We mould and assemble small electric toys, fit our own circuit boards, and sell through hobby retailers.
They want a foldable mini camera quadcopter for beginners, small enough for a school bag.

1. Volume: 100,000 a year.
2. It opens and folds by hand, without tools. Folded, propellers not counted, it fits in 155 × 120 × 85 mm.
3. Ready to fly, it stays below 250 g, the limit of class C0.
4. It flies for 18 minutes on one charge and can lift 1.5 times its own weight with the battery partly used. Each rotor mount carries 0.9 N of lift.
5. It sends a 1280 × 720 picture. In flight, the pilot turns the view from level to straight down within half a second.
6. It holds its place indoors without satellite reception.
7. Obstacle sensing to the front, sides and rear, from 1 m, is sold as an extra. The buyer fits and removes it by hand and cannot connect it the wrong way round.
8. The battery is changed without tools, cannot go in upside down, and charges outside the craft from 5 V USB-C.
9. Our 2.4 GHz handset controls it out to 100 m.
10. Use is dry, in calm air, from 0 to 40 °C. At dusk the pilot must see which end is the front.
11. A broken propeller is changed with a small screwdriver.
12. Factory cost: no more than US$30.
13. Our presses take only moulds that open in a straight line, without side cores. Final assembly is by hand, and leads joined there must plug in.

---

**What the brief fixes**

I budget 174 g, so each rotor hovers at 174 / 4 = 43.5 g, or 0.43 N. The required 0.9 N is about twice that and sizes the arms. At a mean 20 W, 18 minutes takes 20 × 0.3 = 6.0 Wh.

**Design decisions**

1. **Rotors as large as the frame allows.** The motors stand 150 mm apart across and 143 mm along. A 127 mm rotor leaves 16 mm between neighbouring discs. Ideal hover power for four is 6.4 W (0.427 N × 3.75 m/s × 4). Electronics take about 2 W of the 20, so the drives must turn 36% of their power into lift. A 90 mm rotor needs 9.0 W ideal, or 50%, which I won't count on from small fixed-pitch blades. Each blade swings on its own pivot and is pulled straight by the spin, so it gives way when it hits something.

2. **Arms that fold flat, about vertical pins.** An arm that folds upward would put the lift on its catch: 0.9 N × 37 mm = 33 mN m. With a vertical pin the cheeks carry the lift, and the catch sees only the motor's reaction, 10 mN m at the peak. The front arms fold back and the rear arms forward, through 122°. The hinges are 104 mm apart along the craft, and the folded arm ends stop 1.6 mm short of each other. That sets the 37 mm from hinge to motor.

3. **A fork split between the two hull halves.** The upper cheek carries a 4.4 mm post. The lower cheek takes its end, and a screw from below ties them. If the post alone took the 33 N mm, its stress would be under 5 MPa, which is low for ABS. Separate hinge brackets would add four pieces and their screws.

4. **A sprung plunger holds each arm.** The motor's reaction pushes every arm toward folded, so the catch matters in flight. A 0.45 mm wire spring at 2.7 N/mm, squeezed by 2.8 mm, gives 7.6 N. Play can lower that to 6.4 N. On the 42° flank, 5 mm from the hinge, 6.4 × 0.9 × 5 = 29 mN m without friction, nearly three times the motor's peak. With friction I expect release at 60 to 100 mN m, to be tested. A moulded ABS finger would stay loaded and creep. The plunger is acetal and cages its spring, so nothing flies out of an open hull.

5. **One lithium cell.** 1.8 Ah × 3.7 V = 6.7 Wh covers the 6.0 Wh. Two smaller cells in series would halve the current but need balancing and a step-up charger from 5 V, which works against the $30. The 11 × 24 × 70 mm cell sits in a case that slides in from the tail. Its bevelled lower edges pass gussets in the hull; upside down, its square upper edges meet them. A tongue under the tail releases it.

6. **One camera axis, geared.** A stabilised gimbal costs too much. A 2 g servo in line with the 22.6 mm head would add its own 14 mm of length. Two 20-tooth gears let it stand upright behind the head, partly inside the hull. A head of about 3 g, 5 mm off its axis, needs 0.15 mN m; the servo gives 4 lasting. At 300°/s, 90° takes 0.3 s. The camera lead leaves along the axis, so tilting only twists it.

7. **Position from below.** An optical flow camera looks down through the belly cover. It is soldered to the underside of the video board that reads it.

8. **Obstacle sensing with one receiver.** Four infrared emitters fire in turn, and one domed receiver with a cone mirror hears them all. Four receivers would need four ports and amplifiers. The module plugs through the canopy into the main board. Two ribs in the deck's collar enter slots in the plug's rear wall; turned round, the plug stands on them before its pins reach the socket.

9. **The main board lies over the battery.** It carries the four motor bridges, so the battery current goes straight from plug to board. Its six screws also hold the canopy. Each radio has a quarter-wave wire: 300 / 2.44 / 4 = 31 mm. Two white lamps in the nose show the front, and two red ones under the rear shoulders the tail.

**Making it with straight-opening moulds**

- At this volume all 24 moulded shapes are injection moulded. One leg shape serves all four arms.
- Shells, arms and housings are ABS, with 1.2 mm hull walls and 1.1 mm in the arms' beams, the sensor and the camera's mount. The battery case is flame-retardant ABS.
- Blades are PA6, which fills a 0.3 mm trailing edge. Gears and plungers are acetal because they slide. The status window is polycarbonate.
- Side holes lie on partings: the camera's trunnion seats and the sensor's side and rear ports. Most notches in walls lean 3° where the mould halves shut on each other.
- Thread-forming screws go straight into cored holes, without inserts.
- Bought: motors, servo, cameras, cell, connectors, lamps, emitters, receiver, sleeves and 55 screws.

**Leads through a folding arm**

- Three leads per motor run in the hollow arm, round a 4.5 mm guide beside the hinge, and through a silicone sleeve gripped in the shoulder. They plug in under the main board.
- The way is 6 mm shorter with the arm folded, so the arm and shoulder must have room for that slack. That isn't shown yet; fold a first sample and look for pinched leads.

**Assembly, mostly from below**

1. Screw each motor into its arm, lay in the leads, and close the arm with its leg.
2. Fit the nose with its lamps to the upper frame, then the canopy and the main board with its socket tray.
3. Drop in the plungers, set the arms on their posts, and plug in the motors.
4. Glue the red lamps into the lower shell, plug them in, and close the shell with six hull and four hinge screws.
5. Fit the camera bracket, the meshed servo and camera, and the bracket's cap.
6. Plug in the video board and close the belly.
7. Add the sensor, blades and battery.

For service, a blade comes off with one screw.

**Check against the brief**

1. 100,000 a year: injection moulding suits it; press and assembly hours must still be worked out.
2. Folding by hand: met; even 100 mN m takes only 2.7 N at the motor. Size: met, 138.5 × 108.4 × 75.3 mm. The blades are not held when folded. Laid back, the front ones point outward and reach nearly 100 mm from the centre line. They must be laid back before the arms fold, to clear the sensor.
3. Below 250 g: met at 174 g. The sum of the pieces may reach 184 g; weigh the first ones.
4. 18 minutes: takes 90% of the cell's energy at a mean 20 W, to be tested. At 184 g the drives need (184 / 174)^1.5 = 1.09 times the power: 21.6 W in all, or 97%. That leaves too little for a cold cell, so weight must come off or the cell must grow. Lift: estimated at 73 g a rotor at 3.5 V, 1.7 times 174 g or 1.6 times 184 g, to be tested. Rotor mount at 0.9 N: met at the hinge post, whole arm to be tested.
5. Picture: the bought module gives 1280 × 720; sending it is to be tested. Tilt: met, 0.3 s. Gear backlash lets the view rock by 1.2 to 2.3°.
6. Indoor hold: to be tested.
7. Sensing at 1 m: to be tested. Fitting by hand and keying: met; turned round, the pins stop 2.7 mm above the socket. With the sensor off, its opening in the back has no cover. A paper clip that fell through to the main board, which carries the battery current, could short it and cause a burn. So a tray round the socket covers the board there, and its wall rises outside the collar to 0.4 mm below the deck, at the cost of one more mould. A pin pushed into the socket itself can still short its 3.3 V, which the flight controller shares. This stays open: the socket's supply needs its own current limit, or the opening a plug; neither is in the model yet. The receiver with its mirror must be made to order.
8. Battery: met; 4.6 N frees the latch, and upside down its edges overlap the gussets by 1.7 mm. At 0.45 A a charge takes four hours or more.
9. 100 m: to be tested.
10. Temperature: to be tested. Front at dusk: met while the craft flies at eye level or higher. The white lamps show only to a pilot ahead, so the two red ones serve when the craft flies away or across. They stand 33 mm from the centre line, where the battery's end reaches only 14 mm, and 3 mm below the shoulder. Both show from behind and from below, and one of them from each side. Seen from behind and above, the shoulder's edge, 11.6 mm further back, hides them beyond atan(3 / 11.6) = 14°, so a low craft that flies away close by shows no lamp. There the need is missed, and the red lamps must move to where they also show from above. Across, the pilot must still make out the body to see which end is red; how far that holds at dusk is to be tested.
11. Propeller change: met. A broken leg means opening the hull, because its eye is trapped at the hinge.
12. $30: not costed; parts, moulding and assembly must be priced before moulds are ordered. The single cell, single tilt axis, single receiver, shared leg and screws without inserts serve it.
13. Straight-opening moulds and plugged leads: met.

At full thrust the motor plugs carry 2.9 A against a 3 A rating, so their heating needs a test, and a stronger connector if they run too hot. Some ribs in the upper frame keep sharp roots, which need fillets before its mould is cut. The canopy's gate must be trimmed flush before fitting.

design.py (build123d, millimetres) builds the pieces and their assembly, and ends with product, the parts list, where each made piece names the folder of its shop programs. Its other words: bodies: what moves as one, the first standing still; joins: how the copies of a body hold; joints: a tree, each at 0 in the pose drawn; after: joints that move first; holds_by: the pair that keeps a setting, or hand, or load; stops: copies that meet at the end of a range; couples: gears, screws, belts and cables; followers: pushed along until they touch; springs: their two ends; cables: drawn only; order: each copy with the way it comes from, and how far; show: about six seconds of the product at work; comes_out: pulls right out; limbs: a latch, tab or flap that bends as part of its piece; yearly: how many are made in a year; spec: the ratings, loads, sizes and flows of such a product; drives: what moves each axis; tools: tool points with their payload; balances: it walks, flies, swims or balances. Part 1 of 4:

FILE: design.py
"""Folding mini camera quadcopter. The nose points to -y, +x is the craft's left side, the feet stand on z = 0."""

import functools
import math

from build123d import *


WALL, THIN = 1.2, 1.1  # shells; small housings and ribs
DRAFT, PIN_DRAFT, SHUT_DRAFT = 1.0, 0.6, 3.0  # walls; ribs and core pins; gaps in a wall, where the mould's halves shut on each other
INSIDE_R, THIN_R, RIB_R = 0.6, 0.5, 0.4  # inside corners of shells and of small housings, and the roots of ribs and bosses
PLAY = 0.2  # between mouldings that move on each other

# Thread-forming screws: diameter, pilot, clearance hole, counterbore, boss
BIG, BIG_PILOT, BIG_HOLE, BIG_SINK, BIG_BOSS = 1.7, 1.3, 2.0, 3.6, 3.6
SMALL, SMALL_PILOT, SMALL_HOLE, SMALL_SINK, SMALL_BOSS = 1.4, 1.05, 1.7, 3.0, 3.2

# Hull
FLOOR_Z, SEAM_Z = 24.5, 38.0
NOSE_Y, TAIL_Y, JOINT_GAP = -59.5, 60.0, 0.1
DECK = 1.2  # under the canopy
LIP_H, LIP_SKIN, LIP_PLAY, LIP_X, LIP_Y = 0.9, 0.55, 0.1, 33.0, 56.5  # the frame's lip lies in a rebate of the lower shell
# The halves are gated on the front edges of deck and floor; pockets in the nose's rim take the vestiges
DECK_GATE_X, FLOOR_GATE_X, GATE_POCKET_W, GATE_POCKET_L = 15.6, 6.0, 4.4, 0.7
PEG_D, PEG_L, PEG_PLAY = 1.6, 1.6, 0.1  # pegs that locate the covers
# y, half width at the seam, x and z of the fender's crease, z of the crown, fullness of the side, its slope at the crease, half width of the floor
HULL = [
    (-61.0, 26.1, 15.8, 49.2, 50.1, 0.80, 0.10, 23.4),
    (-53.0, 27.8, 14.4, 50.8, 51.6, 0.92, 0.02, 24.3),
    (-45.0, 28.3, 14.0, 51.4, 52.3, 0.96, 0.00, 24.6),
    (-33.0, 28.0, 16.0, 51.2, 52.5, 0.90, 0.02, 24.4),
    (-21.0, 26.8, 20.0, 50.1, 52.5, 0.76, 0.20, 23.8),
    (-12.0, 26.0, 20.5, 49.8, 52.4, 0.66, 0.26, 23.2),
    (12.0, 27.0, 20.5, 49.8, 52.3, 0.66, 0.26, 24.2),
    (32.0, 28.0, 20.5, 49.4, 51.6, 0.70, 0.22, 25.0),
    (46.0, 28.0, 20.5, 48.4, 50.5, 0.70, 0.22, 25.0),
    (62.0, 28.0, 20.5, 46.0, 47.8, 0.70, 0.18, 25.0),
]
# The same for the nose, with the z of its chin
NOSE = [
    (-71.5, 2.5, 1.5, 44.5, 44.6, 0.85, 0.10, 2.0, 34.4),
    (-71.1, 8.5, 5.2, 44.9, 45.1, 0.85, 0.10, 7.2, 33.6),
    (-69.9, 15.0, 9.3, 45.7, 46.1, 0.85, 0.10, 13.0, 31.4),
    (-67.3, 20.7, 12.8, 46.9, 47.6, 0.84, 0.10, 18.0, 28.0),
    (-63.5, 24.5, 14.8, 48.3, 49.2, 0.83, 0.10, 21.6, 25.7),
    (-59.5, 26.5, 15.5, 49.5, 50.4, 0.83, 0.08, 23.6, 24.5),
]
# The waist: y, half width at the seam, x and z of the ledge's outer and inner edge, x of the canopy's edge, half width of the floor
WAIST = [
    (-20.0, 24.2, 20.0, 44.8, 18.9, 45.5, 15.7, 22.4),
    (-9.0, 23.3, 20.0, 44.8, 18.9, 45.5, 15.7, 21.4),
    (6.0, 22.6, 20.6, 44.6, 18.3, 45.7, 15.7, 20.4),
    (20.0, 23.4, 21.8, 44.5, 17.7, 46.2, 15.9, 21.0),
    (31.0, 24.8, 23.5, 44.6, 17.5, 47.2, 16.1, 22.2),
    (40.0, 23.2, 22.1, 44.6, 17.6, 47.0, 16.3, 20.6),
    (48.0, 21.0, 20.2, 44.4, 17.9, 46.2, 16.4, 18.4),
    (54.0, 18.8, 18.0, 42.8, 16.2, 44.2, 14.4, 16.7),
    (62.5, 14.9, 14.3, 40.0, 12.8, 41.2, 10.6, 14.2),
]
WAIST_TOP_Z = 50.8
STEP_AT, STEP_ANGLE = (26.5, -16.3), 37  # the slanted face between the wide front and the waist
# Where the canopy meets the frame: y, z
SILL_FRONT = [(-73.0, 43.3), (-66.0, 45.1), (-59.5, 46.8), (-52.0, 48.2), (-44.0, 48.8), (-34.0, 48.3), (-25.0, 47.2), (-16.6, 46.1)]
SILL_FLAT_Y = -9.6
SILL_REAR = [(14.0, 49.6), (32.0, 48.9), (46.0, 47.5), (52.0, 46.2), (63.0, 42.2)]
TAIL_ARC = [(-19.0, 47.3), (0.0, 51.2), (19.0, 47.3)]  # the step down to the canopy's two ears
EAR_Z, EAR_SLOPE, TAIL_SLOPE = 47.9, 19, 25
EARS = [(6.4, 52.8), (12.9, 59.0), (19.5, 47.0)]
BUTTON_Y, BUTTON_D, BUTTON_SLOT, BUTTON_NECK = -29.4, 10.6, 0.6, 5.0
SYMBOL_D, SYMBOL_GROOVE, SYMBOL_DEPTH, SYMBOL_GAP = 5.4, 0.5, 0.15, 3.0  # the power symbol, moulded into the button
PLUG_W, PLUG_L, PLUG_Y = 15.0, 8.6, 1.3  # the obstacle sensor's oblong plug
PLUG_END_Z, COLLAR_Z = 44.3, 45.0  # it runs through the deck's collar and shrouds its pins
HOOK_W, HOOK_SLIT, HOOK_BARB, HOOK_CREST_Z, HOOK_END_Z = 5.0, 1.2, 0.6, 47.8, 46.0  # catches under the deck
# Two ribs in the collar run in slots of the plug's rear wall; turned round, the plug stands on them, its pins clear of the socket
PLUG_KEY_X, PLUG_KEY_W, PLUG_KEY_L, PLUG_SLOT_Z = 4.9, 1.2, 1.5, 50.3
TRAY_T, TRAY_GAP, TRAY_TOP_Z = 1.0, 0.3, 48.0  # the tray round the sensor's socket: floor, gap to the collar, rim under the deck
PLUNGER_Y, PLUNGER_D, KEY_W, KEY_ROOT_Y, SWITCH_H = -32.0, 2.0, 3.0, -43.0, 2.5  # the key between the button and its PTS810 switch
BUTTON_T, KEY_NUB_Y, KEY_GAP, SWITCH_TRAVEL = 1.1, -33.4, 0.25, 0.15

# Nose
GRILLE_W, GRILLE_H, GRILLE_Z, GRILLE_RIM = 41.0, 7.4, 39.3, 0.8
EYE_X, EYE_DS = 15.8, (6.4, 4.4, 2.8)
DIVIDER_D, DIVIDER_W = 9.6, 0.7  # the arcs between the eyes and the mesh
MESH_PITCH, MESH_SLOT, MESH_ROWS, MESH_COLUMNS = (4.4, 1.35), (2.2, 0.7), 5, 5
LAMP_X, LAMP_Z, LAMP_D, LAMP_FACE_Y, LAMP_FLANGE_Y = 17.7, 31.0, 8.0, -69.6, -64.0
WINDOW_W, WINDOW_H, WINDOW_Z, WINDOW_Y = 22.0, 5.6, 30.6, -64.6
NOSE_SCREW_X, NOSE_SCREW_Z, NOSE_TAB_W, NOSE_PILOT_Z = 8.0, 36.0, 6.8, (41.0, 45.4)

# Hinges and arms
HINGE_X, HINGE_Y = 43.5, 52.0
SHOULDER_ANGLE, ARM_ANGLE = 29, 32
FOLD = 90 + ARM_ANGLE
SHOULDER_L, SHOULDER_TAPER, SHOULDER_ROOT_X = 30.0, 5, (21.0, 18.4)  # its root in the front and the rear wall
SHOULDER_UPPER = [(36.0, 8.4), (42.2, 7.6), (47.0, 5.7)]  # z, radius of the tip
SHOULDER_LOWER = [(40.0, 8.5), (33.1, 7.6), (29.0, 5.9)]
CHEEK_TOP_Z, CHEEK_CROWN_R, CHEEK_FALL, CHEEK_BOTTOM_Z = 45.7, 36.0, 1.5, 30.0
ARM_L, ARM_Z0, ARM_Z1 = 37.0, 33.8, 41.5
ROOT_R, ARM_END_HALF, ARM_WALL, ARM_BEVEL = 6.3, 5.2, 1.1, 0.6
STOP_X, STOP_Y = -3.0, -7.9
POST_D, HUB_D, POST_END_Z, THRUST_D = 4.4, 6.8, 32.6, 9.0
# The leads leave the arm's root between a round guide and LEAD_GAP_END, which takes in the whole fold.
# Their way is longest when the arm is open; folded, it is 6 mm shorter, and the guide keeps them at three diameters' radius
LEAD_GAP_END, LEAD_GAP_Z, LEAD_GUIDE, LEAD_GUIDE_D = 168, 37.5, (6.6, 3.6), 4.5
HUB_WEBS, CHEEK_WEBS, WEB = (240, 282, 320), (68, 158), 1.0  # they tie the pivot to the stop: angles, thickness
LEAD_Z, LEAD_D, SLEEVE_D, SLEEVE_BORE, SLEEVE_L = 36.2, 0.9, 3.0, 2.0, 5.0
GRIP_X, GRIP_Y, GRIP_T, GRIP_SLOT, GRIP_CHEEK = -18.0, 2.2, 1.5, 2.6, 1.7  # a fork in the shoulder squeezes the sleeve on the leads
VENTS_X, VENT_Y, VENT = (13.5, 17.5, 21.5), 3.6, (2.0, 1.0)
POD_D, POD_TOP_Z, POD_BORE, MOTOR_Z = 21.4, 47.6, 18.6, 43.5
LUG_R, LUG_D, LUG_Z0, LUG_Z1 = 12.2, 4.0, 31.8, 38.8
LEAD_SLOT_R, LEAD_SLOT, CLIP_ROOM_D, MOTOR_SCREW_HOLE = 6.4, (7.4, 3.6), 4.8, 1.8  # in the motor's seat; the slot passes its plug
MOTOR_NEST_H, MOTOR_NEST_PLAY = 0.6, 0.1  # a nest centres and clocks the motor's base
SOLE_Z = 32.6
KEEL, KEEL_RAMP_X, KEEL_Z = [(9.5, 4.6), (30.0, 3.85), (39.1, 5.6), (44.2, 5.6)], 24.0, 39.6  # outer face of the leg's ribs
SOLE_RIB_X, SOLE_RIB_HALF = 2.1, 8.7
LEG_TOP, LEG_FOOT = (5.8, 7.0, 10.8, 2.2), (6.5, 4.2, 7.6, 1.5)  # offset from the motor's axis, thickness, width, corner radius
# Detent: a plunger presses with 6.4 to 7.6 N on the flank of a notch at each end of the fold, and so keeps the arm on its stop.
# It rises 1.1 mm, lets go at 0.06 to 0.1 N m and pulls the arm back from 15 degrees; the motor's peak torque is 0.01 N m
DETENT_ANGLE, DETENT_Z, DETENT_W, DETENT_FLANK, DETENT_TIP_R = 190, 39.9, 3.0, 42, 0.5
DETENT_APEX, DETENT_OFFSET, NOTCH_HALF = 4.6, 0.35, 2.0  # the notch: from the hinge, beside the plunger's axis, and half its mouth
DETENT_MOUTH, DETENT_HEEL, DETENT_STROKE = 7.9, 12.0, 1.4
CAGE_T, CAGE_H, PIP_D, PIP_L = 1.4, 5.0, 1.3, 0.9  # the plunger's cage keeps the spring squeezed between two pips
CAGE_SLACK, DETENT_LEAD_IN = 0.8, 0.4  # the slack lets the plunger follow the arm through all the play of its pivot
SPRING_D, SPRING_WIRE, SPRING_COILS, SPRING_L, SPRING_FREE = 3.0, 0.45, 8, 7.0, 9.8

# Motor 1503, from its mounting face
MOTOR_BASE_D, MOTOR_BASE_H, MOTOR_PCD, MOTOR_THREAD = 13.6, 1.8, 9.6, 1.6
SCALLOP_R, SCALLOP_D, SCALLOPS = 7.2, 6.0, (60, 180, 300)  # between the base's three feet
MOTOR_HOLES = [(MOTOR_PCD / 2 * math.cos(math.radians(a)), MOTOR_PCD / 2 * math.sin(math.radians(a))) for a in (0, 120, 240)]
TUBE_D, TUBE_H, SHAFT_D, BEARING_D, BEARING_H = 5.2, 7.4, 1.5, 4.0, 1.2  # bearing 681X
STATOR_D, STATOR_H, STATOR_Z, TEETH, POLES, AIR_GAP = 15.0, 3.0, 4.0, 9, 12, 0.2
BELL_D, BELL_Z0, BELL_Z1, BELL_WALL, BELL_TOP = 17.6, 3.5, 9.0, 0.45, 0.7
BELL_WINDOWS, BELL_WINDOW = (60, 120, 240, 300), [(1.6, 0), (7.1, -3.5), (7.1, 3.5)]
BELL_STEP_D, BELL_STEP = 15.6, 0.15
PIVOT_R, SEAT_D, SEAT_Z, PIVOT_D, PIVOT_Z = 4.9, 4.2, 10.7, 2.6, 13.6

# Blade: distance from the pivot, leading and trailing edge, pitch angle, thickness
BLADE = [(0.6, 2.3, 2.3, 16, 1.6), (4.0, 4.0, 3.8, 23, 1.5), (9.0, 5.2, 5.7, 26, 1.4), (19.0, 5.8, 7.7, 24, 1.25), (30.0, 5.5, 8.1, 21, 1.15),
         (40.0, 4.9, 7.3, 18, 1.05), (50.0, 3.8, 5.4, 15, 0.9), (58.5, 2.4, 2.6, 13, 0.7)]
BLADE_SWING = (-128.6, 127.4)  # of blade A, until it meets its twin's eye
BLADE_Z, BLADE_EDGE, BLADE_CAMBER, BLADE_TIP_R = 2.1, 0.3, 0.04, 1.2  # a round nose; nylon fills a trailing edge of this thickness
# The screw seats on the post and leaves the eye 0.15 of end play; in flight 12 N of spin pull the blade straight
EYE_D, EYE_H, EYE_SEAT, EYE_PLAY, BLADE_SCREW_HEAD = 5.8, 3.6, 2.75, 0.1, 3.5

# Camera
TILT_Y, TILT_Z, TILT = -55.0, 14.2, 90
HEAD_HALF, HEAD_TOP, HEAD_BOTTOM, HEAD_FRONT, HEAD_BACK, HEAD_CUT = 11.3, 9.5, -6.8, -8.6, 6.7, 3.6
LENS_X, LENS_Z, LENS_D = -5.3, 0.3, 5.0
FACE_PANELS = [[(-7.2, 4.9), (10.2, 4.9), (10.2, 8.4), (-6.2, 8.4)], [(-6.9, -5.7), (10.2, -5.7), (10.2, 4.0), (-7.6, 4.0), (-9.3, -2.8)]]
TRUNNION_D, TRUNNION_PLAY, GEAR_SHAFT_D, GEAR_FLATS, HEAD_SLOT = 4.6, 0.1, 3.2, 2.4, 1.7
CHEEK_X0, CHEEK_X1, CHEEK_R = 11.7, 16.8, 8.1
CHEEK_DISCS = [(6.9, 17.8), (4.9, 18.7)]  # radius, x
BRACKET_BACK_Y, BRACKET_HEEL_Z = -30.8, 12.6
GEAR_MODULE, GEAR_TEETH, GEAR_X, GEAR_W, BACKLASH = 0.6, 20, 13.15, 2.2, 0.15
SERVO_RISE = 1.8
SERVO_Y, SERVO_Z = TILT_Y + math.sqrt((GEAR_MODULE * GEAR_TEETH + 0.05) ** 2 - SERVO_RISE ** 2), TILT_Z + SERVO_RISE
SERVO_X0, SERVO_X1, SERVO_W, SERVO_L = -3.4, 10.6, 6.2, 13.5
CRADLE_X, CRADLE_PLAY, CRADLE_BACK = (2.6, 8.6), 0.03, 2.4
BRACKET_PEGS, CAP_PEGS = [(-13.6, -38.0), (13.6, -44.0)], [(-14.3, -33.3), (14.3, -33.3)]
BRACKET_SCREWS, CAP_SCREWS = [(-8.0, -42.0), (0.0, -35.2)], [(-8.0, -35.0), (8.0, -35.0)]

# Belly
BELLY_Y0, BELLY_Y1, BELLY_HALF, BELLY_Z = -30.6, 3.0, 14.2, 13.2
BELLY_LOBES, LOBE_Z = [(-16.2, -27.7), (16.2, -27.7)], 16.0
BELLY_POSTS, BELLY_POST_Z = [(0.0, -1.2)], 17.2
FINS_Y, FIN_PITCH, FINS, FIN_W, FIN_T, FIN_Z = -19.2, 2.8, 6, 22.0, 1.3, 8.6
BELLY_VENT_X, BELLY_VENT_W = 5.0, 8.0
FLOW_Y, TURRET_D, TURRET_Z = -25.2, 8.6, 9.2
VIDEO_W, VIDEO_Y0, VIDEO_Y1, VIDEO_Z = 25.0, -29.0, -3.6, 17.6
VIDEO_SCREWS = [(9.6, -26.0), (-9.6, -6.6)]
NOTCH_X0, NOTCH_X1, NOTCH_Z = -6.2, -1.6, 21.0  # the leads' way from the bracket to the belly
LINK_WINDOW = (3.4, 12.0, -30.4, -27.0)  # in the floor; it passes the link lead's plug
BELLY_PEGS, BELLY_PEG_D = [(-11.8, -28.2), (11.8, 0.6)], 2.4  # in two corners of the cover

# Main board and the screws of the hull
BOARD_T, SMALL_BOARD_T = 1.0, 0.8
MAIN_Z, MAIN_Y0, MAIN_Y1, MAIN_HALF, MAIN_WING, MAIN_WING_Y = 42.0, -52.0, 33.0, 15.5, 19.4, (-27.0, 5.5)
MAIN_SCREWS = [(s * x, y) for s in (-1, 1) for x, y in ((9.5, -48.5), (12.0, -8.0), (9.5, 29.5))]
WELL_D, WELL_BORE = 6.0, 4.0
HULL_SCREWS = [(s * x, y) for s in (-1, 1) for x, y in ((20.6, -53.5), (18.6, -21.0), (16.9, 42.0))]
LEDGE_Z = 46.6  # the frame's skin over the rear pair
HULL_RIBS_Y, RIB_TOP_Z, GUIDE_TOP_Z, BOSS_H = (-12.0, -1.0, 10.0), 30.0, 30.6, 6.6
PLUG_FRONT_Y = PLUG_Y - PLUG_L / 2
DECK_WINDOWS = [(15.0, KEY_ROOT_Y - 0.1, -13.0), (12.0, 9.0, 24.5), (5.5, 27.0, 47.0)]  # half width, from y, to y
BAROMETER_AT, FOAM_W, FOAM_H = (-7.5, -19.5), 5.0, 3.0

# Pads and sockets on the boards
PIN_HOLE, POWER_HOLE = 0.8, 1.8
MOTOR_PLUG_X, MOTOR_PLUG_Y, MOTOR_PITCH = 17.0, (-38.9, 18.9), 2.0
MOTOR_SOCKET, MOTOR_PLUG, MATED_H = (4.4, 8.2, 4.6), (3.0, 6.8, 5.2), 6.2
LAMP_SOCKET_Y, LAMP_SOCKET_Z, LINK_Y, AERIAL_AT = -47.5, 32.5, -36.5, (0.0, 30.0)
# The red lamps hang through the floor of the rear shoulders: place from the hinge, back of the flange, legs and their bend, socket
REAR_LAMP, REAR_LAMP_Z, REAR_LAMP_LEGS, REAR_LAMP_BEND, REAR_LAMP_SOCKET = (-14.0, 2.4), CHEEK_BOTTOM_Z + WALL + 1, 0.9, 1.5, (17.0, 31.0)
LINK_SOCKET, CAMERA_SOCKET, SERVO_SOCKET, VIDEO_AERIAL_AT = (7.4, -16.8), (-7.9, -19.5), (0.0, -19.5), (11.0, -12.0)
MOUTH_H, MOUTH_L, MOUTH_Z = 2.9, 2.6, 1.6  # where a lead enters an upright socket, and a flat one

# Battery; its length is that of a 1,800 mAh flight cell (360 Wh/l), its socket and its latch
PACK_Y0, PACK_Y1, PACK_HALF, PACK_Z0, PACK_Z1, PACK_WALL, PACK_PLAY = -24.2, 66.8, 13.4, 25.8, 40.1, 1.0, 0.15
PACK_CAP_HALF, PACK_CAP_Z0, PACK_CAP_Z1 = 14.0, 24.4, 40.5
PACK_SCREWS = [(-8.8, 63.6), (8.8, 63.6)]
PACK_KEY, KEY_L = 2.0, 9.0  # its lower edges are bevelled, and gussets in the hull's mouth refuse it upside down
CELL, CELL_Y, CELL_R, CELL_HEAD = (24.0, 66.0, 11.0), -19.0, 3.0, (20.0, 4.0, 4.4)  # the pouch, and its protection board
# The latch lies behind the cell's end wall. 4.6 N free it, and it meets a leg of the lid 0.3 mm later
LATCH_TIP_Y, LATCH_CATCH_Y, LATCH_ROOT_Y, LATCH_W, LATCH_T, LATCH_SLOT, LATCH_SWING = 49.0, 52.0, 65.0, 12.4, 1.3, 0.8, 4.9
BARB_W, BARB_H, BARB_LAND, GRIP_W, GRIP_RIBS, GRIP_PITCH, GRIP_Z = 2.3, 0.9, 0.8, 6.6, 4, 2.0, 23.4
GUARD_Z, STOP_W, STOP_L = 36.0, 6.0, 2.4
USB_W, PACK_VENT_X, PACK_VENT_W, PACK_VENT_Z = 9.4, 11.7, 1.2, 31.5  # USB-C socket with play; slots for air and the charging lamp
CHARGE_Y0, CHARGE_Z, USB_Y, CHARGE_SOCKET = 51.8, 34.3, 63.0, (8.0, 55.3)
POWER_W, POWER_L, POWER_H, POWER_Z, POWER_PITCH = 10.0, 5.0, 6.0, 36.1, 5.0  # battery plug and socket
POWER_DEPTH, POWER_FUNNEL = 4.6, 0.5  # the funnels take up the pack's play
POWER_PINS = [(s * POWER_PITCH / 2, PACK_Y0 - POWER_L / 2) for s in (-1, 1)]

# Obstacle sensor
SENSOR_Y, SENSOR_Z, SENSOR_HALF, SENSOR_RISE, SENSOR_R = -7.1, 64.5, 10.9, 7.3, 4.0
SENSOR_FRONT_Y, SENSOR_CAP_Y, SENSOR_BACK_Y, SPIGOT_L = -22.8, -15.2, 7.7, 2.6
BULGE_X, BULGE_L, BULGE_RISE, SENSOR_BLEND = 15.3, 13.0, 3.4, 0.8
SKIRT_D, SKIRT_Z, SKIRT_NOTCH, SKIRT_NOTCHES = 13.0, 52.9, (1.0, 1.6), (-22, 0, 22, 158, 180, 202)
SENSOR_BOARD_Z, SENSOR_SCREWS = 60.2, [(-5.6, -13.2), (5.6, -13.2)]
LED_D, LED_FLANGE, LED_L, LED_REACH, LED_PITCH = 3.0, 3.8, 5.2, 3.2, 2.54
DOME_D, DOME_L, DOME_TOP_Z = 5.0, 8.6, 75.3
RECEIVER_PITCH, MIRROR_Z, BAFFLE_BORE = 2.0, 72.0, 6.1
HEADER_PITCH, HEADER_PINS, SOCKET_H, HEADER_GRIP = 2.0, 4, 4.3, 2.6

# Each corner: side, end, hand, and how its rotor and two blades stand
CORNERS = {
    "front left": (1, -1, "A", 42, -9, -2), "rear right": (-1, 1, "A", 68, -3, -1), "front right": (-1, -1, "B", 112, 17, 22),
    "rear left": (1, 1, "B", 116, 4, 2),
}
CUT = Mode.SUBTRACT


# Features

def polar(radius, angle):
    return radius * math.cos(math.radians(angle)), radius * math.sin(math.radians(angle))


def slope(angle):
    return math.tan(math.radians(angle))


def block(x0, x1, y0, y1, z0, z1):
    return Solid.make_box(x1 - x0, y1 - y0, z1 - z0, Plane((x0, y0, z0)))


def outline(points, radius=0.0):
    """A flat polygon, its corners rounded."""
    face = Face(Wire.make_polygon(points))
    face = face.fillet_2d(radius, face.vertices()) if radius else face
    return face if face.normal_at().Z > 0 else -face


def oblong(x0, x1, y0, y1, radius=0.0):
    return outline([(x0, y0), (x1, y0), (x1, y1), (x0, y1)], radius)


def prism(face, z0, z1, draft=0.0, plane=Plane.XY):
    """The face as it is at z0, drawn to z1; it narrows by the draft on the way."""
    way = plane.z_dir * math.copysign(1, z1 - z0)
    solid = Solid.extrude(plane.offset(z0) * face, way * abs(z1 - z0))
    walls = [f for f in solid.faces() if abs(f.normal_at().dot(way)) < 0.5]
    return solid.draft(walls, Plane(plane.offset(z0).origin, z_dir=way), draft) if draft else solid


def rib(x0, x1, y0, y1, z0, z1, draft=PIN_DRAFT):
    return prism(oblong(x0, x1, y0, y1), z0, z1, draft)


def wall_gap(x0, x1, y0, y1, bottom, mouth):
    """A notch whose sizes hold at its bottom, and which widens toward its mouth."""
    return rib(x0, x1, y0, y1, bottom, mouth, -SHUT_DRAFT)


def level(part, z):
    """The part's flat faces at this height, the largest last."""
    return part.faces().filter_by(Plane.XY).filter_by_position(Axis.Z, z - 0.01, z + 0.01).sort_by(SortBy.AREA)


def roots(part, *floors):
    """The edges at which walls, ribs and bosses rise from these faces of the part."""
    return ShapeList(edge for floor in floors for edge in floor.edges() if part.is_inside(edge @ 0.5 + floor.normal_at(edge @ 0.5) * 0.1, 0.05))


def footed(z, *bodies):
    """Ribs or bosses that stand on a floor at this height, with a fillet round their roots."""
    floor = block(-70, 70, -70, 70, z - WALL, z)
    whole = floor.fuse(*bodies).solid()
    return whole.fillet(RIB_R, roots(whole, *level(whole, z))) - floor


def rounded(room, z, radius=INSIDE_R):
    """A hollow with a fillet round its flat floor or roof at this height."""
    return room.solid().fillet(radius, level(room, z)[-1].edges())


def inside_corners(part, *zones):
    """The part's hollow edges whose middles lie in one of these blocks."""
    boxes, normals = [zone.bounding_box() for zone in zones], {}
    for face in part.faces():
        for edge in face.edges():
            if any(all(low < v < high for low, v, high in zip(box.min, edge @ 0.5, box.max)) for box in boxes):
                normals.setdefault(edge, []).append(face.normal_at(edge @ 0.5))
    sharp = {edge: n[0] - n[-1] for edge, n in normals.items() if n[0].dot(n[-1]) < 0.9}
    return ShapeList(edge for edge, into in sharp.items() if part.is_inside(edge @ 0.5 + into * 0.05))


def pins(spots, d, z0, z1, draft=PIN_DRAFT, plane=Plane.XY):
    """Bosses or core pins, d across at z0, which narrow toward z1."""
    length, way = abs(z1 - z0), plane.z_dir * math.copysign(1, z1 - z0)
    feet = [Plane(plane.from_local_coords((x, y, z0)), z_dir=way) for x, y in spots]
    return [
        Solid.make_cone(d / 2, d / 2 - length * slope(draft), length, foot) if draft else Solid.make_cylinder(d / 2, length, foot)
        for foot in feet
    ]


def lead_in(spots, d, z, way, plane=Plane.XY, size=0.3):
    """The chamfer at the mouth z of holes that run along way."""
    return pins(spots, d + 2 * size, z, z + way * (size + 0.2), 45, plane)


def pilots(spots, d, z0, z1, plane=Plane.XY):
    """Cored holes for thread-forming screws, d across at half depth, entered at z0."""
    mouth = d + abs(z1 - z0) * slope(PIN_DRAFT)
    return pins(spots, mouth, z0, z1, PIN_DRAFT, plane) + lead_in(spots, mouth, z0, math.copysign(1, z1 - z0), plane, 0.2)


def pegs(spots, z0, z1, d=PEG_D):
    """Locating pegs with a lead-in at their tip, z1."""
    neck = z1 - math.copysign(0.4, z1 - z0)
    return pins(spots, d, z0, neck, 0) + pins(spots, d, neck, z1, 35)


def peg_holes(spots, z0, z1):
    return pins(spots, PEG_D + PEG_PLAY, z0, z1, 0) + lead_in(spots, PEG_D + PEG_PLAY, z0, math.copysign(1, z1 - z0), size=0.2)


def both(shape):
    return [shape, shape.mirror(Plane.YZ)]


# Planes whose height is -y (sketch: x, z), and x (sketch: y, z)
FRONT = Plane(origin=(0, 0, 0), x_dir=(1, 0, 0), z_dir=(0, -1, 0))
SIDE = Plane.YZ


def along_y(face, y0, y1, draft=0.0):
    return prism(face, -y0, -y1, draft, FRONT)


def pins_y(spots, d, y0, y1, draft=PIN_DRAFT):
    return pins(spots, d, -y0, -y1, draft, FRONT)


def eased(rows, count):
    """Rows at even steps, on curves that pass through the given ones without overshoot."""
    steps = [math.hypot(b[0] - a[0], b[1] - a[1]) for a, b in zip(rows, rows[1:])]
    rates = [[(v - u) / h for u, v in zip(a, b)] for a, b, h in zip(rows, rows[1:], steps)]
    slopes = [rates[0], *([2 * p * q / (p + q) if p * q > 0 else 0 for p, q in zip(a, b)] for a, b in zip(rates, rates[1:])), rates[-1]]
    out = []
    for i in range(count):
        s, k = i * sum(steps) / (count - 1), 0
        while k < len(steps) - 1 and s > steps[k]:
            s, k = s - steps[k], k + 1
        t, h = s / steps[k], steps[k]
        out.append([(1 + 2 * t) * (1 - t) ** 2 * a + t * (1 - t) ** 2 * h * p + t * t * (3 - 2 * t) * b + t * t * (t - 1) * h * q
                    for a, b, p, q in zip(rows[k], rows[k + 1], slopes[k], slopes[k + 1])])
    return out


def section(y, *runs):
    """A closed wire across y, of lines and Bezier curves with points (x, z)."""
    runs = [[Vector(x, y, z) for x, z in run] for run in runs]
    return Wire([Edge.make_line(*run) if len(run) == 2 else Edge.make_bezier(*run) for run in runs])


def flipped(run):
    return [(-x, z) for x, z in reversed(run)]


# The hull's skin. inset: 0 is the outside, WALL the room within.

def back_curves(half, crease_x, crease_z, crown, full, fall, inset, base):
    """Side, top and other side above the seam."""
    half, crease_x, crease_z, crown = half - inset, crease_x * (1 - inset / half), crease_z - inset, crown - inset
    rise, run = crease_z - SEAM_Z, half - crease_x
    lean = min(0.05, 0.3 * run / rise)
    side = [
        (half + lean * (SEAM_Z - base), base), (half - lean * full * rise, SEAM_Z + full * rise * 0.96),
        (crease_x + full * run, crease_z - full * run * fall), (crease_x, crease_z),
    ]
    return side, [(crease_x, crease_z), (0, 2 * crown - crease_z), (-crease_x, crease_z)], flipped(side)


def flank_curve(half, floor_half, floor, inset, top):
    """One side below the seam, from the floor up."""
    half, floor_half, floor = half - inset, floor_half - inset * 0.85, floor + inset
    tuck = half - floor_half
    return [
        (floor_half, floor), (floor_half + 0.45 * tuck, floor + 0.25 * (SEAM_Z - floor)), (half - 0.1 * tuck, floor + 0.6 * (SEAM_Z - floor)),
        (half + 0.02 * tuck * (top - SEAM_Z), top),
    ]


def waist_cut(side, inset):
    """What the waist takes from the left side of the hull, above (1) or below (-1) the seam."""
    wires = []
    for y, half, x1, z1, x2, z2, x3, floor_half in eased(WAIST, 17):
        if side > 0:
            lean = (half - x1) / (z1 - SEAM_Z)
            top = x3 - (x2 - x3) * 4 / (WAIST_TOP_Z - z2)
            corners = [
                (half + 4 * lean - inset * 1.05, SEAM_Z - 4), (x1 - inset * 0.8, z1 - inset * 0.75), (x2 - inset * 0.8, z2 - inset * 0.75),
                (top - inset * 1.15, WAIST_TOP_Z + 4), (36, WAIST_TOP_Z + 4), (36, SEAM_Z - 4),
            ]
            wires.append(section(y, *zip(corners, corners[1:] + corners[:1])))
        else:
            curve = flank_curve(half, floor_half - 0.3, FLOOR_Z - 1 - inset, inset * 1.1, SEAM_Z + 3)
            corners = [curve[-1], (36, SEAM_Z + 3), (36, FLOOR_Z - 1), curve[0]]
            wires.append(section(y, curve, *zip(corners, corners[1:])))
    step = Pos(*STEP_AT, SEAM_Z) * Rot(0, 0, -STEP_ANGLE) * Rot(2 * side, 0, 0) * block(-40, 40, -40, -inset, -30, 30)
    return Solid.make_loft(wires) - step


def past_tail(side, inset):
    """All that lies behind the tail's face, which leans in from the seam."""
    return Pos(0, TAIL_Y - inset, SEAM_Z) * Rot(side * DRAFT, 0, 0) * block(-40, 40, 0, 20, -30, 30)


@functools.cache
def back(inset):
    """The hull above the seam, and a little past it."""
    wires = []
    for y, *row, _ in eased(HULL, 21):
        curves = back_curves(*row, inset, SEAM_Z - 1 - inset)
        wires.append(section(y, *curves, [curves[2][-1], curves[0][0]]))
    return Solid.make_loft(wires).cut(*both(waist_cut(1, inset)))


@functools.cache
def keel(inset):
    """The hull below the seam, and a little past it."""
    wires = []
    for y, half, *_, floor_half in eased(HULL, 21):
        curve = flank_curve(half, floor_half - 0.2, FLOOR_Z - 0.5 - inset, inset, SEAM_Z + 1 + inset)
        wires.append(section(y, curve, [curve[-1], flipped(curve)[0]], flipped(curve), [flipped(curve)[-1], curve[0]]))
    body = (Solid.make_loft(wires).cut(*both(waist_cut(-1, inset))) - past_tail(-1, inset)) & block(-40, 40, -70, 70, FLOOR_Z + inset, 50)
    return rounded(body, FLOOR_Z + inset) if inset == WALL else body


@functools.cache
def snout(inset):
    """The nose, which narrows to the front all round; its room runs on past the open back."""
    wires = []
    for y, half, crease_x, crease_z, crown, full, fall, floor_half, chin in eased(NOSE, 11):
        wide = 1 - inset * 1.1 / NOSE[-1][1]
        y += inset * (0.3 + 0.8 * (NOSE_Y - y) / (NOSE_Y - NOSE[0][0]))
        curves = back_curves(half * wide, crease_x * wide, crease_z - inset, crown - inset, full, fall, 0, SEAM_Z)
        low = flank_curve(half * wide, floor_half * wide, chin + inset * 1.1, 0, SEAM_Z)
        wires.append(section(y, low, *curves, flipped(low), [flipped(low)[-1], low[0]]))
    return Solid.make_loft(wires)


@functools.cache
def face_plan(behind):
    """All that lies further back than the nose's front, seen from above, by so much."""
    points = [(half, y + behind) for y, half, *_ in NOSE[1:5]]
    front = Edge.make_spline([Vector(*p) for p in flipped(points) + [(0, NOSE[0][0] + behind)] + points])
    x, y = points[-1]
    return prism(Face(Wire([front, *Wire.make_polygon([(x, y), (30, -55), (-30, -55), (-x, y)], close=False).edges()])), 20, 55)


@functools.cache
def under_sill(drop=0.0):
    """All that lies under the canopy's sill."""
    front, rear = ([Vector(y, z - drop) for y, z in part] for part in (SILL_FRONT, SILL_REAR))
    ramp = Wire.make_polygon([front[-1], Vector(SILL_FLAT_Y, rear[0].Y), rear[0]], close=False)
    rest = Wire.make_polygon([rear[-1], Vector(rear[-1].X, 20), Vector(front[0].X, 20), front[0]], close=False)
    return prism(Face(Wire([Edge.make_spline(front), *ramp.edges(), Edge.make_spline(rear), *rest.edges()])), -60, 60, plane=SIDE)


def over_ears(drop=0.0, angle=EAR_SLOPE):
    """All that lies above the slope of the tail."""
    return Pos(0, TAIL_ARC[1][1], EAR_Z - drop) * Rot(-angle, 0, 0) * block(-30, 30, -10, 20, 0, 12)


def tail_notch(grow=0.0):
    """The wedge between the canopy's ears."""
    (x0, y0), (x1, y1) = EARS[:2]
    x2, y2 = x1 + 2, y1 + 2 * (y1 - y0) / (x1 - x0)
    return outline([(x0 + grow, y0 - grow), (x2 + grow, y2 - grow), (-x2 - grow, y2 - grow), (-x0 - grow, y0 - grow)])


def at_corners(shape, angle=ARM_ANGLE):
    """A shape drawn for the front left hinge (x outward, the arm folds to +y), at all four."""
    one = Pos(HINGE_X, -HINGE_Y) * Rot(0, 0, -angle) * shape
    return both(one) + both(one.mirror(Plane.XZ))


@functools.cache
def shoulder(side, inset):
    """A shoulder's upper (1) or lower (-1) half."""
    wires = []
    for z, radius in SHOULDER_UPPER if side > 0 else SHOULDER_LOWER:
        radius, length = radius - inset * 1.05, SHOULDER_L + 2 * inset
        x, y = polar(radius, 90 - SHOULDER_TAPER)
        wide = y + (length + x) * slope(SHOULDER_TAPER)
        sides = Wire.make_polygon([(x, y, z), (-length, wide, z), (-length, -wide, z), (x, -y, z)], close=False)
        wires.append(Wire([Edge.make_three_point_arc((x, -y, z), (radius, 0, z), (x, y, z)), *sides.edges()]))
    if side < 0:
        body = Solid.make_loft(wires, ruled=True) & block(-50, 20, -20, 20, CHEEK_BOTTOM_Z + inset, 50)
        return rounded(body, CHEEK_BOTTOM_Z + inset) if inset == WALL else body
    barrel = Solid.make_cylinder(CHEEK_CROWN_R - inset, 70, Plane((-50, 0, 0), x_dir=(0, 0, -1), z_dir=(1, 0, 0)))
    crown = Pos(0, 0, CHEEK_TOP_Z - CHEEK_CROWN_R) * Rot(0, CHEEK_FALL, 0) * barrel
    body = (Solid.make_loft(wires, ruled=True) & crown).solid()
    roof = body.faces().filter_by(GeomType.CYLINDER).sort_by(Axis.Z)[-1]
    return body.fillet(INSIDE_R, roof.edges().sort_by(Axis.X)[1:]) if inset == WALL else body


def shoulders(side, inset):
    """All four, each cut off inside the hull's wall."""
    front, rear = SHOULDER_ROOT_X[0] - inset, SHOULDER_ROOT_X[1] - 1.5 * inset
    whole = at_corners(shoulder(side, inset), SHOULDER_ANGLE)
    return [one - block(-root, root, -90, 90, 0, 60) for one, root in zip(whole, (front, front, rear, rear))]


def fork(side):
    """The way of the arm between the cheeks: one wall ends at the open stop, the other at the folded arm's side."""
    edge = [Vector(x, ROOT_R + (ARM_END_HALF - ROOT_R) * x / (ARM_L - 8) - 0.05).rotate(Axis.Z, FOLD) for x in (8, 20)]
    plan = outline([(STOP_X, -12), (12, -12), (12, 16), *((v.X, v.Y) for v in reversed(edge)), (STOP_X, 0)])
    return prism(plan, SEAM_Z - side * 0.5, ARM_Z1 + PLAY if side > 0 else ARM_Z0 - PLAY, PIN_DRAFT)


HINGES = [(sx * HINGE_X, sy * HINGE_Y) for sx, sy, *_ in CORNERS.values()]
MAIN_TOP = MAIN_Z + BOARD_T
FLOOR_MID, FLOOR_TOP = FLOOR_Z + WALL / 2, FLOOR_Z + WALL
PACK_FLOOR_Z, PACK_LID_Z = PACK_Z0 + PACK_WALL, PACK_Z1 - PACK_WALL
SERVO_Z0 = SERVO_Z - SERVO_W / 2
SERVO_Z1 = SERVO_Z0 + SERVO_L
LAMP_BOARD_Y = NOSE_Y + 0.25
DETENT_SEAT, DETENT_END = DETENT_APEX + DETENT_OFFSET * slope(DETENT_FLANK), DETENT_HEEL + SPRING_L
DETENT_TAIL = DETENT_END + CAGE_SLACK + WALL
DETENT_Z0, DETENT_Z1 = DETENT_Z - (DETENT_W + PLAY) / 2, DETENT_Z + (DETENT_W + PLAY) / 2


def sill_z(y):
    """The sill's height at y, near enough to end a boss inside the deck."""
    points = SILL_FRONT + [(SILL_FLAT_Y, SILL_REAR[0][1])] + SILL_REAR
    (y0, z0), (y1, z1) = next(pair for pair in zip(points, points[1:]) if pair[1][0] >= y)
    return z0 + (z1 - z0) * (y - y0) / (y1 - y0)


# Hull

def frame_room(inset):
    """The upper frame's hollow, rounded at the step, round the deck and along the waist's ledges."""
    room = ((back(inset) & under_sill(DECK * inset / WALL)) - past_tail(1, inset * 1.2)).solid()
    if inset == WALL:
        steps = [edge for edge in room.edges().filter_by(GeomType.LINE) if abs(edge.center().X) > MAIN_HALF and edge.center().Z > SEAM_Z]
        room = room.fillet(INSIDE_R / 2, steps)
        deck = [edge for face in room.faces() if face.normal_at().Z > 0.95 for edge in face.edges() if edge.length > 20]
        room = room.fillet(INSIDE_R, [edge for edge in deck if abs(edge.center().X) > 1 or edge.center().Y > TAIL_Y - 5])
        ledges = [edge for edge in room.edges() if edge.length > 60 and edge.center().Z > SEAM_Z]
        room = room.fillet(INSIDE_R, ShapeList(ledges).sort_by(lambda edge: abs(edge.center().X))[-2:])
    return room.fuse(*shoulders(1, inset))


def frame_windows():
    """Openings in the deck: under the button and over the barometer, and over the radio and its aerial."""
    front, *others = [prism(oblong(-half, half, y0, y1, 2), 52, MAIN_TOP + 0.5, DRAFT) for half, y0, y1 in DECK_WINDOWS]
    return [front - block(-KEY_W / 2, KEY_W / 2, KEY_ROOT_Y - 2, PLUNGER_Y + KEY_W / 2, 40, 55), *others]


def pack_way(side):
    """The battery's way through the tail; its sides lean, and are closest to the pack just above its bevels."""
    half = PACK_HALF + PACK_PLAY + (SEAM_Z - PACK_Z0 - PACK_KEY + 1) * slope(SHUT_DRAFT)
    return rib(-half, half, TAIL_Y - 5, TAIL_Y + 3, SEAM_Z - side, PACK_Z1 + PACK_PLAY if side > 0 else FLOOR_TOP, SHUT_DRAFT)


def pack_keys(grow, y0, y1):
    """The two corners outside the battery's bevels, so far from them."""
    x, edge = PACK_HALF + 0.9, PACK_HALF - PACK_KEY - 0.15 + grow * math.sqrt(2)
    return both(along_y(outline([(edge + FLOOR_MID - PACK_Z0, FLOOR_MID), (x, FLOOR_MID), (x, PACK_Z0 + x - edge)]), y0, y1))


@functools.cache
def seam_plan(inset):
    """The hull's outline at the seam, so far inside its skin, along both sides and into the shoulders."""
    return shell_room(inset) & (Pos(0, 0, SEAM_Z) * oblong(-LIP_X - 1 + inset, LIP_X + 1 - inset, -LIP_Y - 1 + inset, LIP_Y + 1 - inset))


def seam_rebate():
    return [Solid.extrude(face, (0, 0, -LIP_H - LIP_PLAY)) for face in seam_plan(LIP_SKIN).faces()]


def plug_socket():
    """The bore of the deck's collar, which follows the draft of the sensor's plug, its two keys, and the edge that the hook catches under."""
    deck, rear, half = SILL_REAR[0][1], PLUG_Y + PLUG_L / 2, PLUG_KEY_W / 2
    keyway = block(-HOOK_W / 2 - 0.4, HOOK_W / 2 + 0.4, PLUG_FRONT_Y - 0.15, PLUG_Y, deck - DECK, deck + 0.1)
    keys = both(rib(PLUG_KEY_X - half, PLUG_KEY_X + half, rear - PLUG_KEY_L, rear + 1, deck + 0.2, COLLAR_Z - 0.1, -PIN_DRAFT))
    return prism(plug_plan(0.03), deck + 0.1, COLLAR_Z, PIN_DRAFT).cut(*keys) + keyway


def hook_room():
    """The gap in the collar's front."""
    return wall_gap(-HOOK_W / 2 - 0.4, HOOK_W / 2 + 0.4, PLUG_FRONT_Y - 2, PLUG_FRONT_Y + 1, SILL_REAR[0][1] - DECK, COLLAR_Z - 0.5)


def cheek_webs(z0, z1):
    """A cross of webs round the pivot."""
    return [Rot(0, 0, angle) * rib(-ROOT_R - 1.3, ROOT_R + 1.3, -WEB / 2, WEB / 2, z0, z1) for angle in CHEEK_WEBS]


def in_cheeks(side, *bodies):
    """The bodies at all four pivots, as far as they lie inside the upper (1) or lower (-1) cheek."""
    room = Rot(0, 0, ARM_ANGLE - SHOULDER_ANGLE) * shoulder(side, WALL / 2)
    return [one for body in bodies for one in at_corners(body & room)]

def detent_housing():
    """The channel of the plunger, open below, whose narrow end is the spring's seat; beside it the fork for the leads' sleeve."""
    half, slit, end, top = (DETENT_W + PLAY) / 2, (CAGE_T + PLAY) / 2, DETENT_TAIL + DETENT_STROKE, 49
    body = rib(DETENT_MOUTH, end + THIN, -half - THIN, half + THIN, DETENT_Z0, top, -PIN_DRAFT)
    way = rib(0, DETENT_END, -half, half, DETENT_Z1, DETENT_Z0, -PIN_DRAFT)
    cage, web = DETENT_HEEL - WALL - CAGE_SLACK - 0.3, (DETENT_HEEL + DETENT_END) / 2
    pockets = [
        rib(cage, DETENT_END, -half, half, DETENT_Z1, DETENT_Z + (CAGE_H + PLAY) / 2),
        rib(cage, web, -half, half, DETENT_Z1, top), rib(web + WEB, DETENT_END, -half, half, DETENT_Z1, top),
        rib(DETENT_END - 1, end + 0.02, -slit - 0.02, slit + 0.02, DETENT_Z0, top),
        rib(0, DETENT_END + 0.3, -half - 0.3, half + 0.3, DETENT_Z0, DETENT_Z0 + 0.8, 30),  # lead-in
    ]
    x0, x1, reach = GRIP_X - GRIP_T / 2, GRIP_X + GRIP_T / 2, GRIP_SLOT / 2 + GRIP_CHEEK
    plate = rib(x0, x1, GRIP_Y - reach, 12, LEAD_Z - SLEEVE_D / 2, top, -PIN_DRAFT) - rib(x0 - 1, x1 + 1, GRIP_Y + reach, 14, 30, DETENT_Z0)
    slot = rib(x0 - 1, x1 + 1, GRIP_Y - GRIP_SLOT / 2, GRIP_Y + GRIP_SLOT / 2, LEAD_Z + SLEEVE_D / 2, 30, -PIN_DRAFT)
    return Rot(0, 0, DETENT_ANGLE) * body.cut(way, *pockets), plate - slot


def make_upper_frame():
    """Upper half of the hull, with the four upper cheeks and their pivot posts."""
    with BuildPart() as frame:
        add(back(0) & under_sill())
        add(prism(tail_notch(-0.15), 42.2, 50) - over_ears(0.25, TAIL_SLOPE) - under_sill(0.5))
        add(shoulders(1, 0))
        add(block(-60, 60, NOSE_Y + JOINT_GAP, 70, SEAM_Z, 60) - past_tail(1, 0), mode=Mode.INTERSECT)
        add(frame_room(WALL), mode=CUT)
        rim = frame.faces().filter_by(Plane.XY).group_by(Axis.Z)[0]
        add([Solid.extrude(lip, (0, 0, -LIP_H)) for face in rim for lip in (face & seam_plan(LIP_SKIN + LIP_PLAY)).faces()])
        # The collar that guides the sensor's plug, open in front for its hook
        deck = SILL_REAR[0][1]
        add(prism(plug_plan(-THIN), deck - DECK / 2, COLLAR_Z, PIN_DRAFT))
        fillet(inside_corners(frame.part, block(-PLUG_W / 2 - 2, PLUG_W / 2 + 2, PLUG_Y - PLUG_L, PLUG_Y + PLUG_L, COLLAR_Z + 1, deck)), RIB_R)
        add([*at_corners(fork(1)), pack_way(1), *frame_windows(), plug_socket(), hook_room()], mode=CUT)
        # The power key's plunger: the canopy's button presses it on the switch
        for y, end in ((KEY_NUB_Y, HULL[3][4] - BUTTON_T - 0.05), (PLUNGER_Y, MAIN_TOP + SWITCH_H + KEY_GAP)):
            add(pins([(0, y)], PLUNGER_D, sill_z(y) - DECK / 2, end))
        # Pivot posts, thrust rings, webs and the detents' housings
        roof = CHEEK_TOP_Z - 0.85
        add(pins(HINGES, THRUST_D + 0.6, roof, ARM_Z1 + PLAY))
        add(pins(HINGES, THRUST_D - 1.4, ARM_Z1 + PLAY, roof - 0.45, DRAFT), mode=CUT)
        add(pins(HINGES, POST_D + 0.1, roof + 0.3, POST_END_Z + 0.3))
        fillet(inside_corners(frame.part, *(block(x - 2.5, x + 2.5, y - 2.5, y + 2.5, roof - 0.6, roof) for x, y in HINGES)), INSIDE_R)
        add(pins(HINGES, POST_D + 0.1 - 2 * (roof - POST_END_Z) * slope(PIN_DRAFT), POST_END_Z + 0.3, POST_END_Z, 45))
        add(in_cheeks(1, *cheek_webs(roof + 0.5, ARM_Z1 + PLAY + 0.1)))
        add(pilots(HINGES, BIG_PILOT - 0.05, POST_END_Z, roof - 0.6), mode=CUT)
        within = (back(WALL / 2) & under_sill(DECK / 2)).fuse(*shoulders(1, WALL / 2), block(-60, 60, -70, 70, 30, SEAM_Z + 0.1))
        for part in detent_housing():
            add([one & within for one in at_corners(part)])
        # Bosses for the lower shell, and wells that take the canopy's bosses and carry the main board
        for spot in HULL_SCREWS:
            top = sill_z(spot[1]) if spot[1] < 0 else LEDGE_Z
            add(pins([spot], BIG_BOSS + 0.2, 50, SEAM_Z)[0] & within)
            add(pilots([spot], BIG_PILOT - 0.05, SEAM_Z, top - 1.4), mode=CUT)
        for spot in MAIN_SCREWS:
            add(pins([spot], WELL_D + 0.1, 52, MAIN_TOP)[0] & under_sill(0.3))
        add(pins(MAIN_SCREWS, WELL_BORE + 0.1, 52, MAIN_TOP + THIN) + pins(MAIN_SCREWS, BIG_HOLE, MAIN_TOP, MAIN_TOP + THIN, 0), mode=CUT)
        # Tabs for the nose's screws, slotted so that they draw, and ribs that keep the battery down
        for x in (-NOSE_SCREW_X, NOSE_SCREW_X):
            top, foot = sill_z(NOSE_Y) - 0.5, NOSE_SCREW_Z - 2.4
            lean = (top - NOSE_SCREW_Z) * slope(PIN_DRAFT)
            add(rib(x - NOSE_TAB_W / 2, x + NOSE_TAB_W / 2, LAMP_BOARD_Y - lean, LAMP_BOARD_Y + WALL + lean, top, foot))
            add(rib(x - BIG_HOLE / 2, x + BIG_HOLE / 2, -62, -56, foot, NOSE_SCREW_Z, 0), mode=CUT)
            add(pins_y([(x, NOSE_SCREW_Z)], BIG_HOLE, -62, -56, 0), mode=CUT)
            add(rib(x - 0.6, x + 0.6, MAIN_Y1 + 2, TAIL_Y - 4, 50, PACK_Z1 + PACK_PLAY) & under_sill(0.4))
        # Fillets at the roots of those that stand free under the deck
        free = [(x, y, WELL_D) for x, y in MAIN_SCREWS if not -20 < y < 0] + [(x, y, BIG_BOSS) for x, y in HULL_SCREWS if y < 0]
        zones = [block(x - d / 2 - 0.3, x + d / 2 + 0.3, y - d / 2 - 0.3, y + d / 2 + 0.3, COLLAR_Z, deck) for x, y, d in free]
        zones += both(block(NOSE_SCREW_X - 1, NOSE_SCREW_X + 1, MAIN_Y1 + 1, TAIL_Y - 3, MAIN_TOP, deck))
        zones += both(block(NOSE_SCREW_X - 1, NOSE_SCREW_X + 1, LAMP_BOARD_Y + 1, LAMP_BOARD_Y + 2, COLLAR_Z, deck))
        fillet(inside_corners(frame.part, *zones), RIB_R)
    return frame.part


def canopy_plan():
    """What is cut from the canopy's tail to leave its two ears."""
    (x1, y1), (x2, y2) = EARS[1:]
    corner = outline([(x1 - 1, y1 + (y1 - y2) / (x2 - x1)), (x2, y2), (30, y2), (30, 70), (x1 - 1, 70)])
    return [prism(tail_notch(), 40, 55), *both(prism(corner, 40, 55)), block(-30, 30, y1 - 0.3, 70, 40, 55)]


def behind_step(ahead=0.0):
    """All that lies behind the step in the canopy's tail."""
    arc = [(x, y - ahead) for x, y in TAIL_ARC]
    rest = Wire.make_polygon([arc[2], (30, arc[2][1]), (30, 70), (-30, 70), (-30, arc[0][1]), arc[0]], close=False)
    return prism(Face(Wire([Edge.make_three_point_arc(*arc), *rest.edges()])), 30, 55)


def canopy_room(inset):
    return back(inset) - behind_step(inset * 1.1)


def button_slot():
    ring = Face(Wire.make_circle(BUTTON_D / 2), [Wire.make_circle(BUTTON_D / 2 - BUTTON_SLOT)])
    return Pos(0, BUTTON_Y) * (prism(ring, 49, 54) - block(-BUTTON_NECK / 2, BUTTON_NECK / 2, 0, BUTTON_D, 40, 60))


def power_symbol():
    """An open ring and a bar."""
    ring = Face(Wire.make_circle(SYMBOL_D / 2), [Wire.make_circle(SYMBOL_D / 2 - SYMBOL_GROOVE)])
    gap = block(-SYMBOL_GAP / 2, SYMBOL_GAP / 2, -SYMBOL_D, 0, 40, 60)
    bar = block(-SYMBOL_GROOVE / 2, SYMBOL_GROOVE / 2, -SYMBOL_D / 2 - 0.7, 0, 49, 54)
    return [Pos(0, BUTTON_Y) * part - back(SYMBOL_DEPTH) for part in (prism(ring, 49, 54) - gap, bar)]


def plug_hole():
    """With a keyway for the plug's hook."""
    keyway = block(-HOOK_W / 2 - 0.3, HOOK_W / 2 + 0.3, PLUG_FRONT_Y - HOOK_BARB - 0.4, PLUG_Y, 48, 54)
    return prism(plug_plan(-0.03), 48, 54) + keyway


def make_canopy():
    """The white back, with the power button's tongue and the obstacle sensor's socket."""
    with BuildPart() as canopy:
        add(back(0) & block(-40, 40, NOSE_Y + JOINT_GAP, 70, 40, 60))
        add([under_sill(), canopy_room(WALL)], mode=CUT)
        add([behind_step() & over_ears(), *canopy_plan()], mode=CUT)
        # The wall is thinner under the button and round its neck, so that the tongue bends easily
        add(pins([(0, BUTTON_Y + 2)], BUTTON_D + 6, 49, 54, 0)[0] & back(BUTTON_T), mode=CUT)
        add([button_slot(), *power_symbol(), plug_hole()], mode=CUT)
        # Bosses for the main board's screws
        add([boss & back(WALL / 2) for boss in pins(MAIN_SCREWS, BIG_BOSS, 53, MAIN_TOP + THIN)])
        add(pilots(MAIN_SCREWS, BIG_PILOT, MAIN_TOP + THIN, MAIN_TOP + 7.5), mode=CUT)
    return canopy.part


def shell_room(inset):
    """The lower shell's hollow."""
    return keel(inset).fuse(*shoulders(-1, inset))


def servo_pocket(grow, z0, z1):
    return rib(SERVO_X0 - grow, SERVO_X1 + grow, SERVO_Y - SERVO_W / 2 - grow, SERVO_Y + SERVO_W / 2 + grow, z0, z1)


def floor_openings():
    """For the battery's barbs and the grip between them, and for the video board's lead and aerial."""
    barbs = oblong(-LATCH_W / 2 - 0.5, LATCH_W / 2 + 0.5, LATCH_TIP_Y - 2, LATCH_CATCH_Y + PACK_PLAY)
    grip = oblong(-GRIP_W / 2 - 0.4, GRIP_W / 2 + 0.4, LATCH_TIP_Y, TAIL_Y + 1)
    return [prism(face, FLOOR_Z - 1, FLOOR_TOP + RIB_R) for face in (barbs, grip, oblong(*LINK_WINDOW, 0.6))]


def make_lower_shell():
    """Lower half of the hull, with the four lower cheeks and the battery's tunnel."""
    with BuildPart() as shell:
        add(keel(0))
        add(shoulders(-1, 0))
        fillet(inside_corners(shell.part, block(-30, 30, NOSE_Y, TAIL_Y, CHEEK_BOTTOM_Z - 0.1, CHEEK_BOTTOM_Z + 0.1)), INSIDE_R)
        add(block(-60, 60, NOSE_Y + JOINT_GAP, 70, 0, SEAM_Z), mode=Mode.INTERSECT)
        add(shell_room(WALL), mode=CUT)
        add([*seam_rebate(), *at_corners(fork(-1)), pack_way(-1)], mode=CUT)
        # Sockets for the pivot posts, their webs, ribs that carry the detents' plungers, and screw towers
        cheek_mid, cheek_top = CHEEK_BOTTOM_Z + WALL / 2, CHEEK_BOTTOM_Z + WALL
        hub = pins([(0, 0)], HUB_D + 0.4, cheek_mid, ARM_Z0 - PLAY) + cheek_webs(cheek_mid, ARM_Z0 - PLAY)
        add(in_cheeks(-1, footed(cheek_top, *hub)))
        add(pins(HINGES, POST_D, POST_END_Z, ARM_Z0, 0) + lead_in(HINGES, POST_D, ARM_Z0 - PLAY, -1, size=0.25), mode=CUT)
        add(pins(HINGES, BIG_HOLE, CHEEK_BOTTOM_Z, POST_END_Z, 0), mode=CUT)
        add(pins(HINGES, BIG_SINK, CHEEK_BOTTOM_Z, POST_END_Z - WALL, 0), mode=CUT)
        runner = rib(DETENT_HEEL + 0.5, DETENT_END - 1.5, -0.6, 0.6, cheek_mid, DETENT_Z - (CAGE_H + PLAY) / 2)
        add(at_corners(Rot(0, 0, DETENT_ANGLE) * footed(cheek_top, runner)))
        # Seats of the red lamps, in the rear pair only
        add(at_corners(pins([REAR_LAMP], LED_D + 0.15, CHEEK_BOTTOM_Z - 0.1, cheek_top + 0.1, 0)[0])[2:], mode=CUT)
        add(footed(FLOOR_TOP, *pins(HULL_SCREWS, BIG_SINK + 2.3, FLOOR_MID, SEAM_Z)))
        # The battery's guides, the gussets that key it, and the bulkhead that holds its plug
        guides = both(rib(PACK_HALF + 0.05, PACK_HALF + 1.35, PACK_Y0 - 2, TAIL_Y - 7, FLOOR_MID, GUIDE_TOP_Z))
        bulkhead = rib(-PACK_HALF - 1, PACK_HALF + 1, PACK_Y0 - 2.6, PACK_Y0 - 1.1, FLOOR_MID, SEAM_Z)
        ribs = [one for y in HULL_RIBS_Y for one in both(rib(PACK_HALF + 0.8, 30, y - 0.6, y + 0.6, FLOOR_MID, RIB_TOP_Z))]
        tunnel = bulkhead.fuse(*guides, *ribs).solid()
        tunnel = tunnel.fillet(INSIDE_R, inside_corners(tunnel, block(-20, 20, PACK_Y0 - 1.5, TAIL_Y, FLOOR_TOP, RIB_TOP_Z - 1)))
        add(footed(FLOOR_TOP, tunnel) & keel(WALL / 2))
        add(pack_keys(PLAY, TAIL_Y - KEY_L, TAIL_Y - 0.4))
        add(pins(HULL_SCREWS, BIG_SINK + 0.3, FLOOR_Z, SEAM_Z - WALL) + pins(HULL_SCREWS, BIG_HOLE, SEAM_Z - WALL, SEAM_Z, 0), mode=CUT)
        add(rib(-POWER_W / 2 - 0.2, POWER_W / 2 + 0.2, PACK_Y0 - 4, PACK_Y0, SEAM_Z, POWER_Z - POWER_H / 2 - 0.1), mode=CUT)
        add(floor_openings(), mode=CUT)
        # The servo's pocket, and pegs and bosses for the camera bracket and the belly cover
        add(servo_pocket(THIN + 0.15, FLOOR_MID, SERVO_Z1 + THIN))
        add([servo_pocket(0.15, FLOOR_Z, SERVO_Z1 + CRADLE_PLAY), *peg_holes(BRACKET_PEGS, FLOOR_Z, FLOOR_TOP)], mode=CUT)
        add(pegs(BELLY_PEGS, FLOOR_Z + 0.3, FLOOR_Z - PEG_L, BELLY_PEG_D))
        add(footed(FLOOR_TOP, *pins(BELLY_LOBES + BRACKET_SCREWS, BIG_BOSS, FLOOR_MID, FLOOR_Z + BOSS_H)))
        add(pins(BELLY_POSTS, BIG_BOSS + 0.1, FLOOR_MID, BELLY_POST_Z))
        fillet(inside_corners(shell.part, *(block(x - 3, x + 3, y - 3, y + 3, BELLY_POST_Z, FLOOR_MID) for x, y in BELLY_POSTS)), RIB_R)
        for spots, z in ((BELLY_LOBES + BRACKET_SCREWS, FLOOR_Z), (BELLY_POSTS, BELLY_POST_Z)):
            add(pilots(spots, BIG_PILOT, z, z + BOSS_H - 1), mode=CUT)
    return shell.part


LAMPS = [(-LAMP_X, LAMP_Z), (LAMP_X, LAMP_Z)]
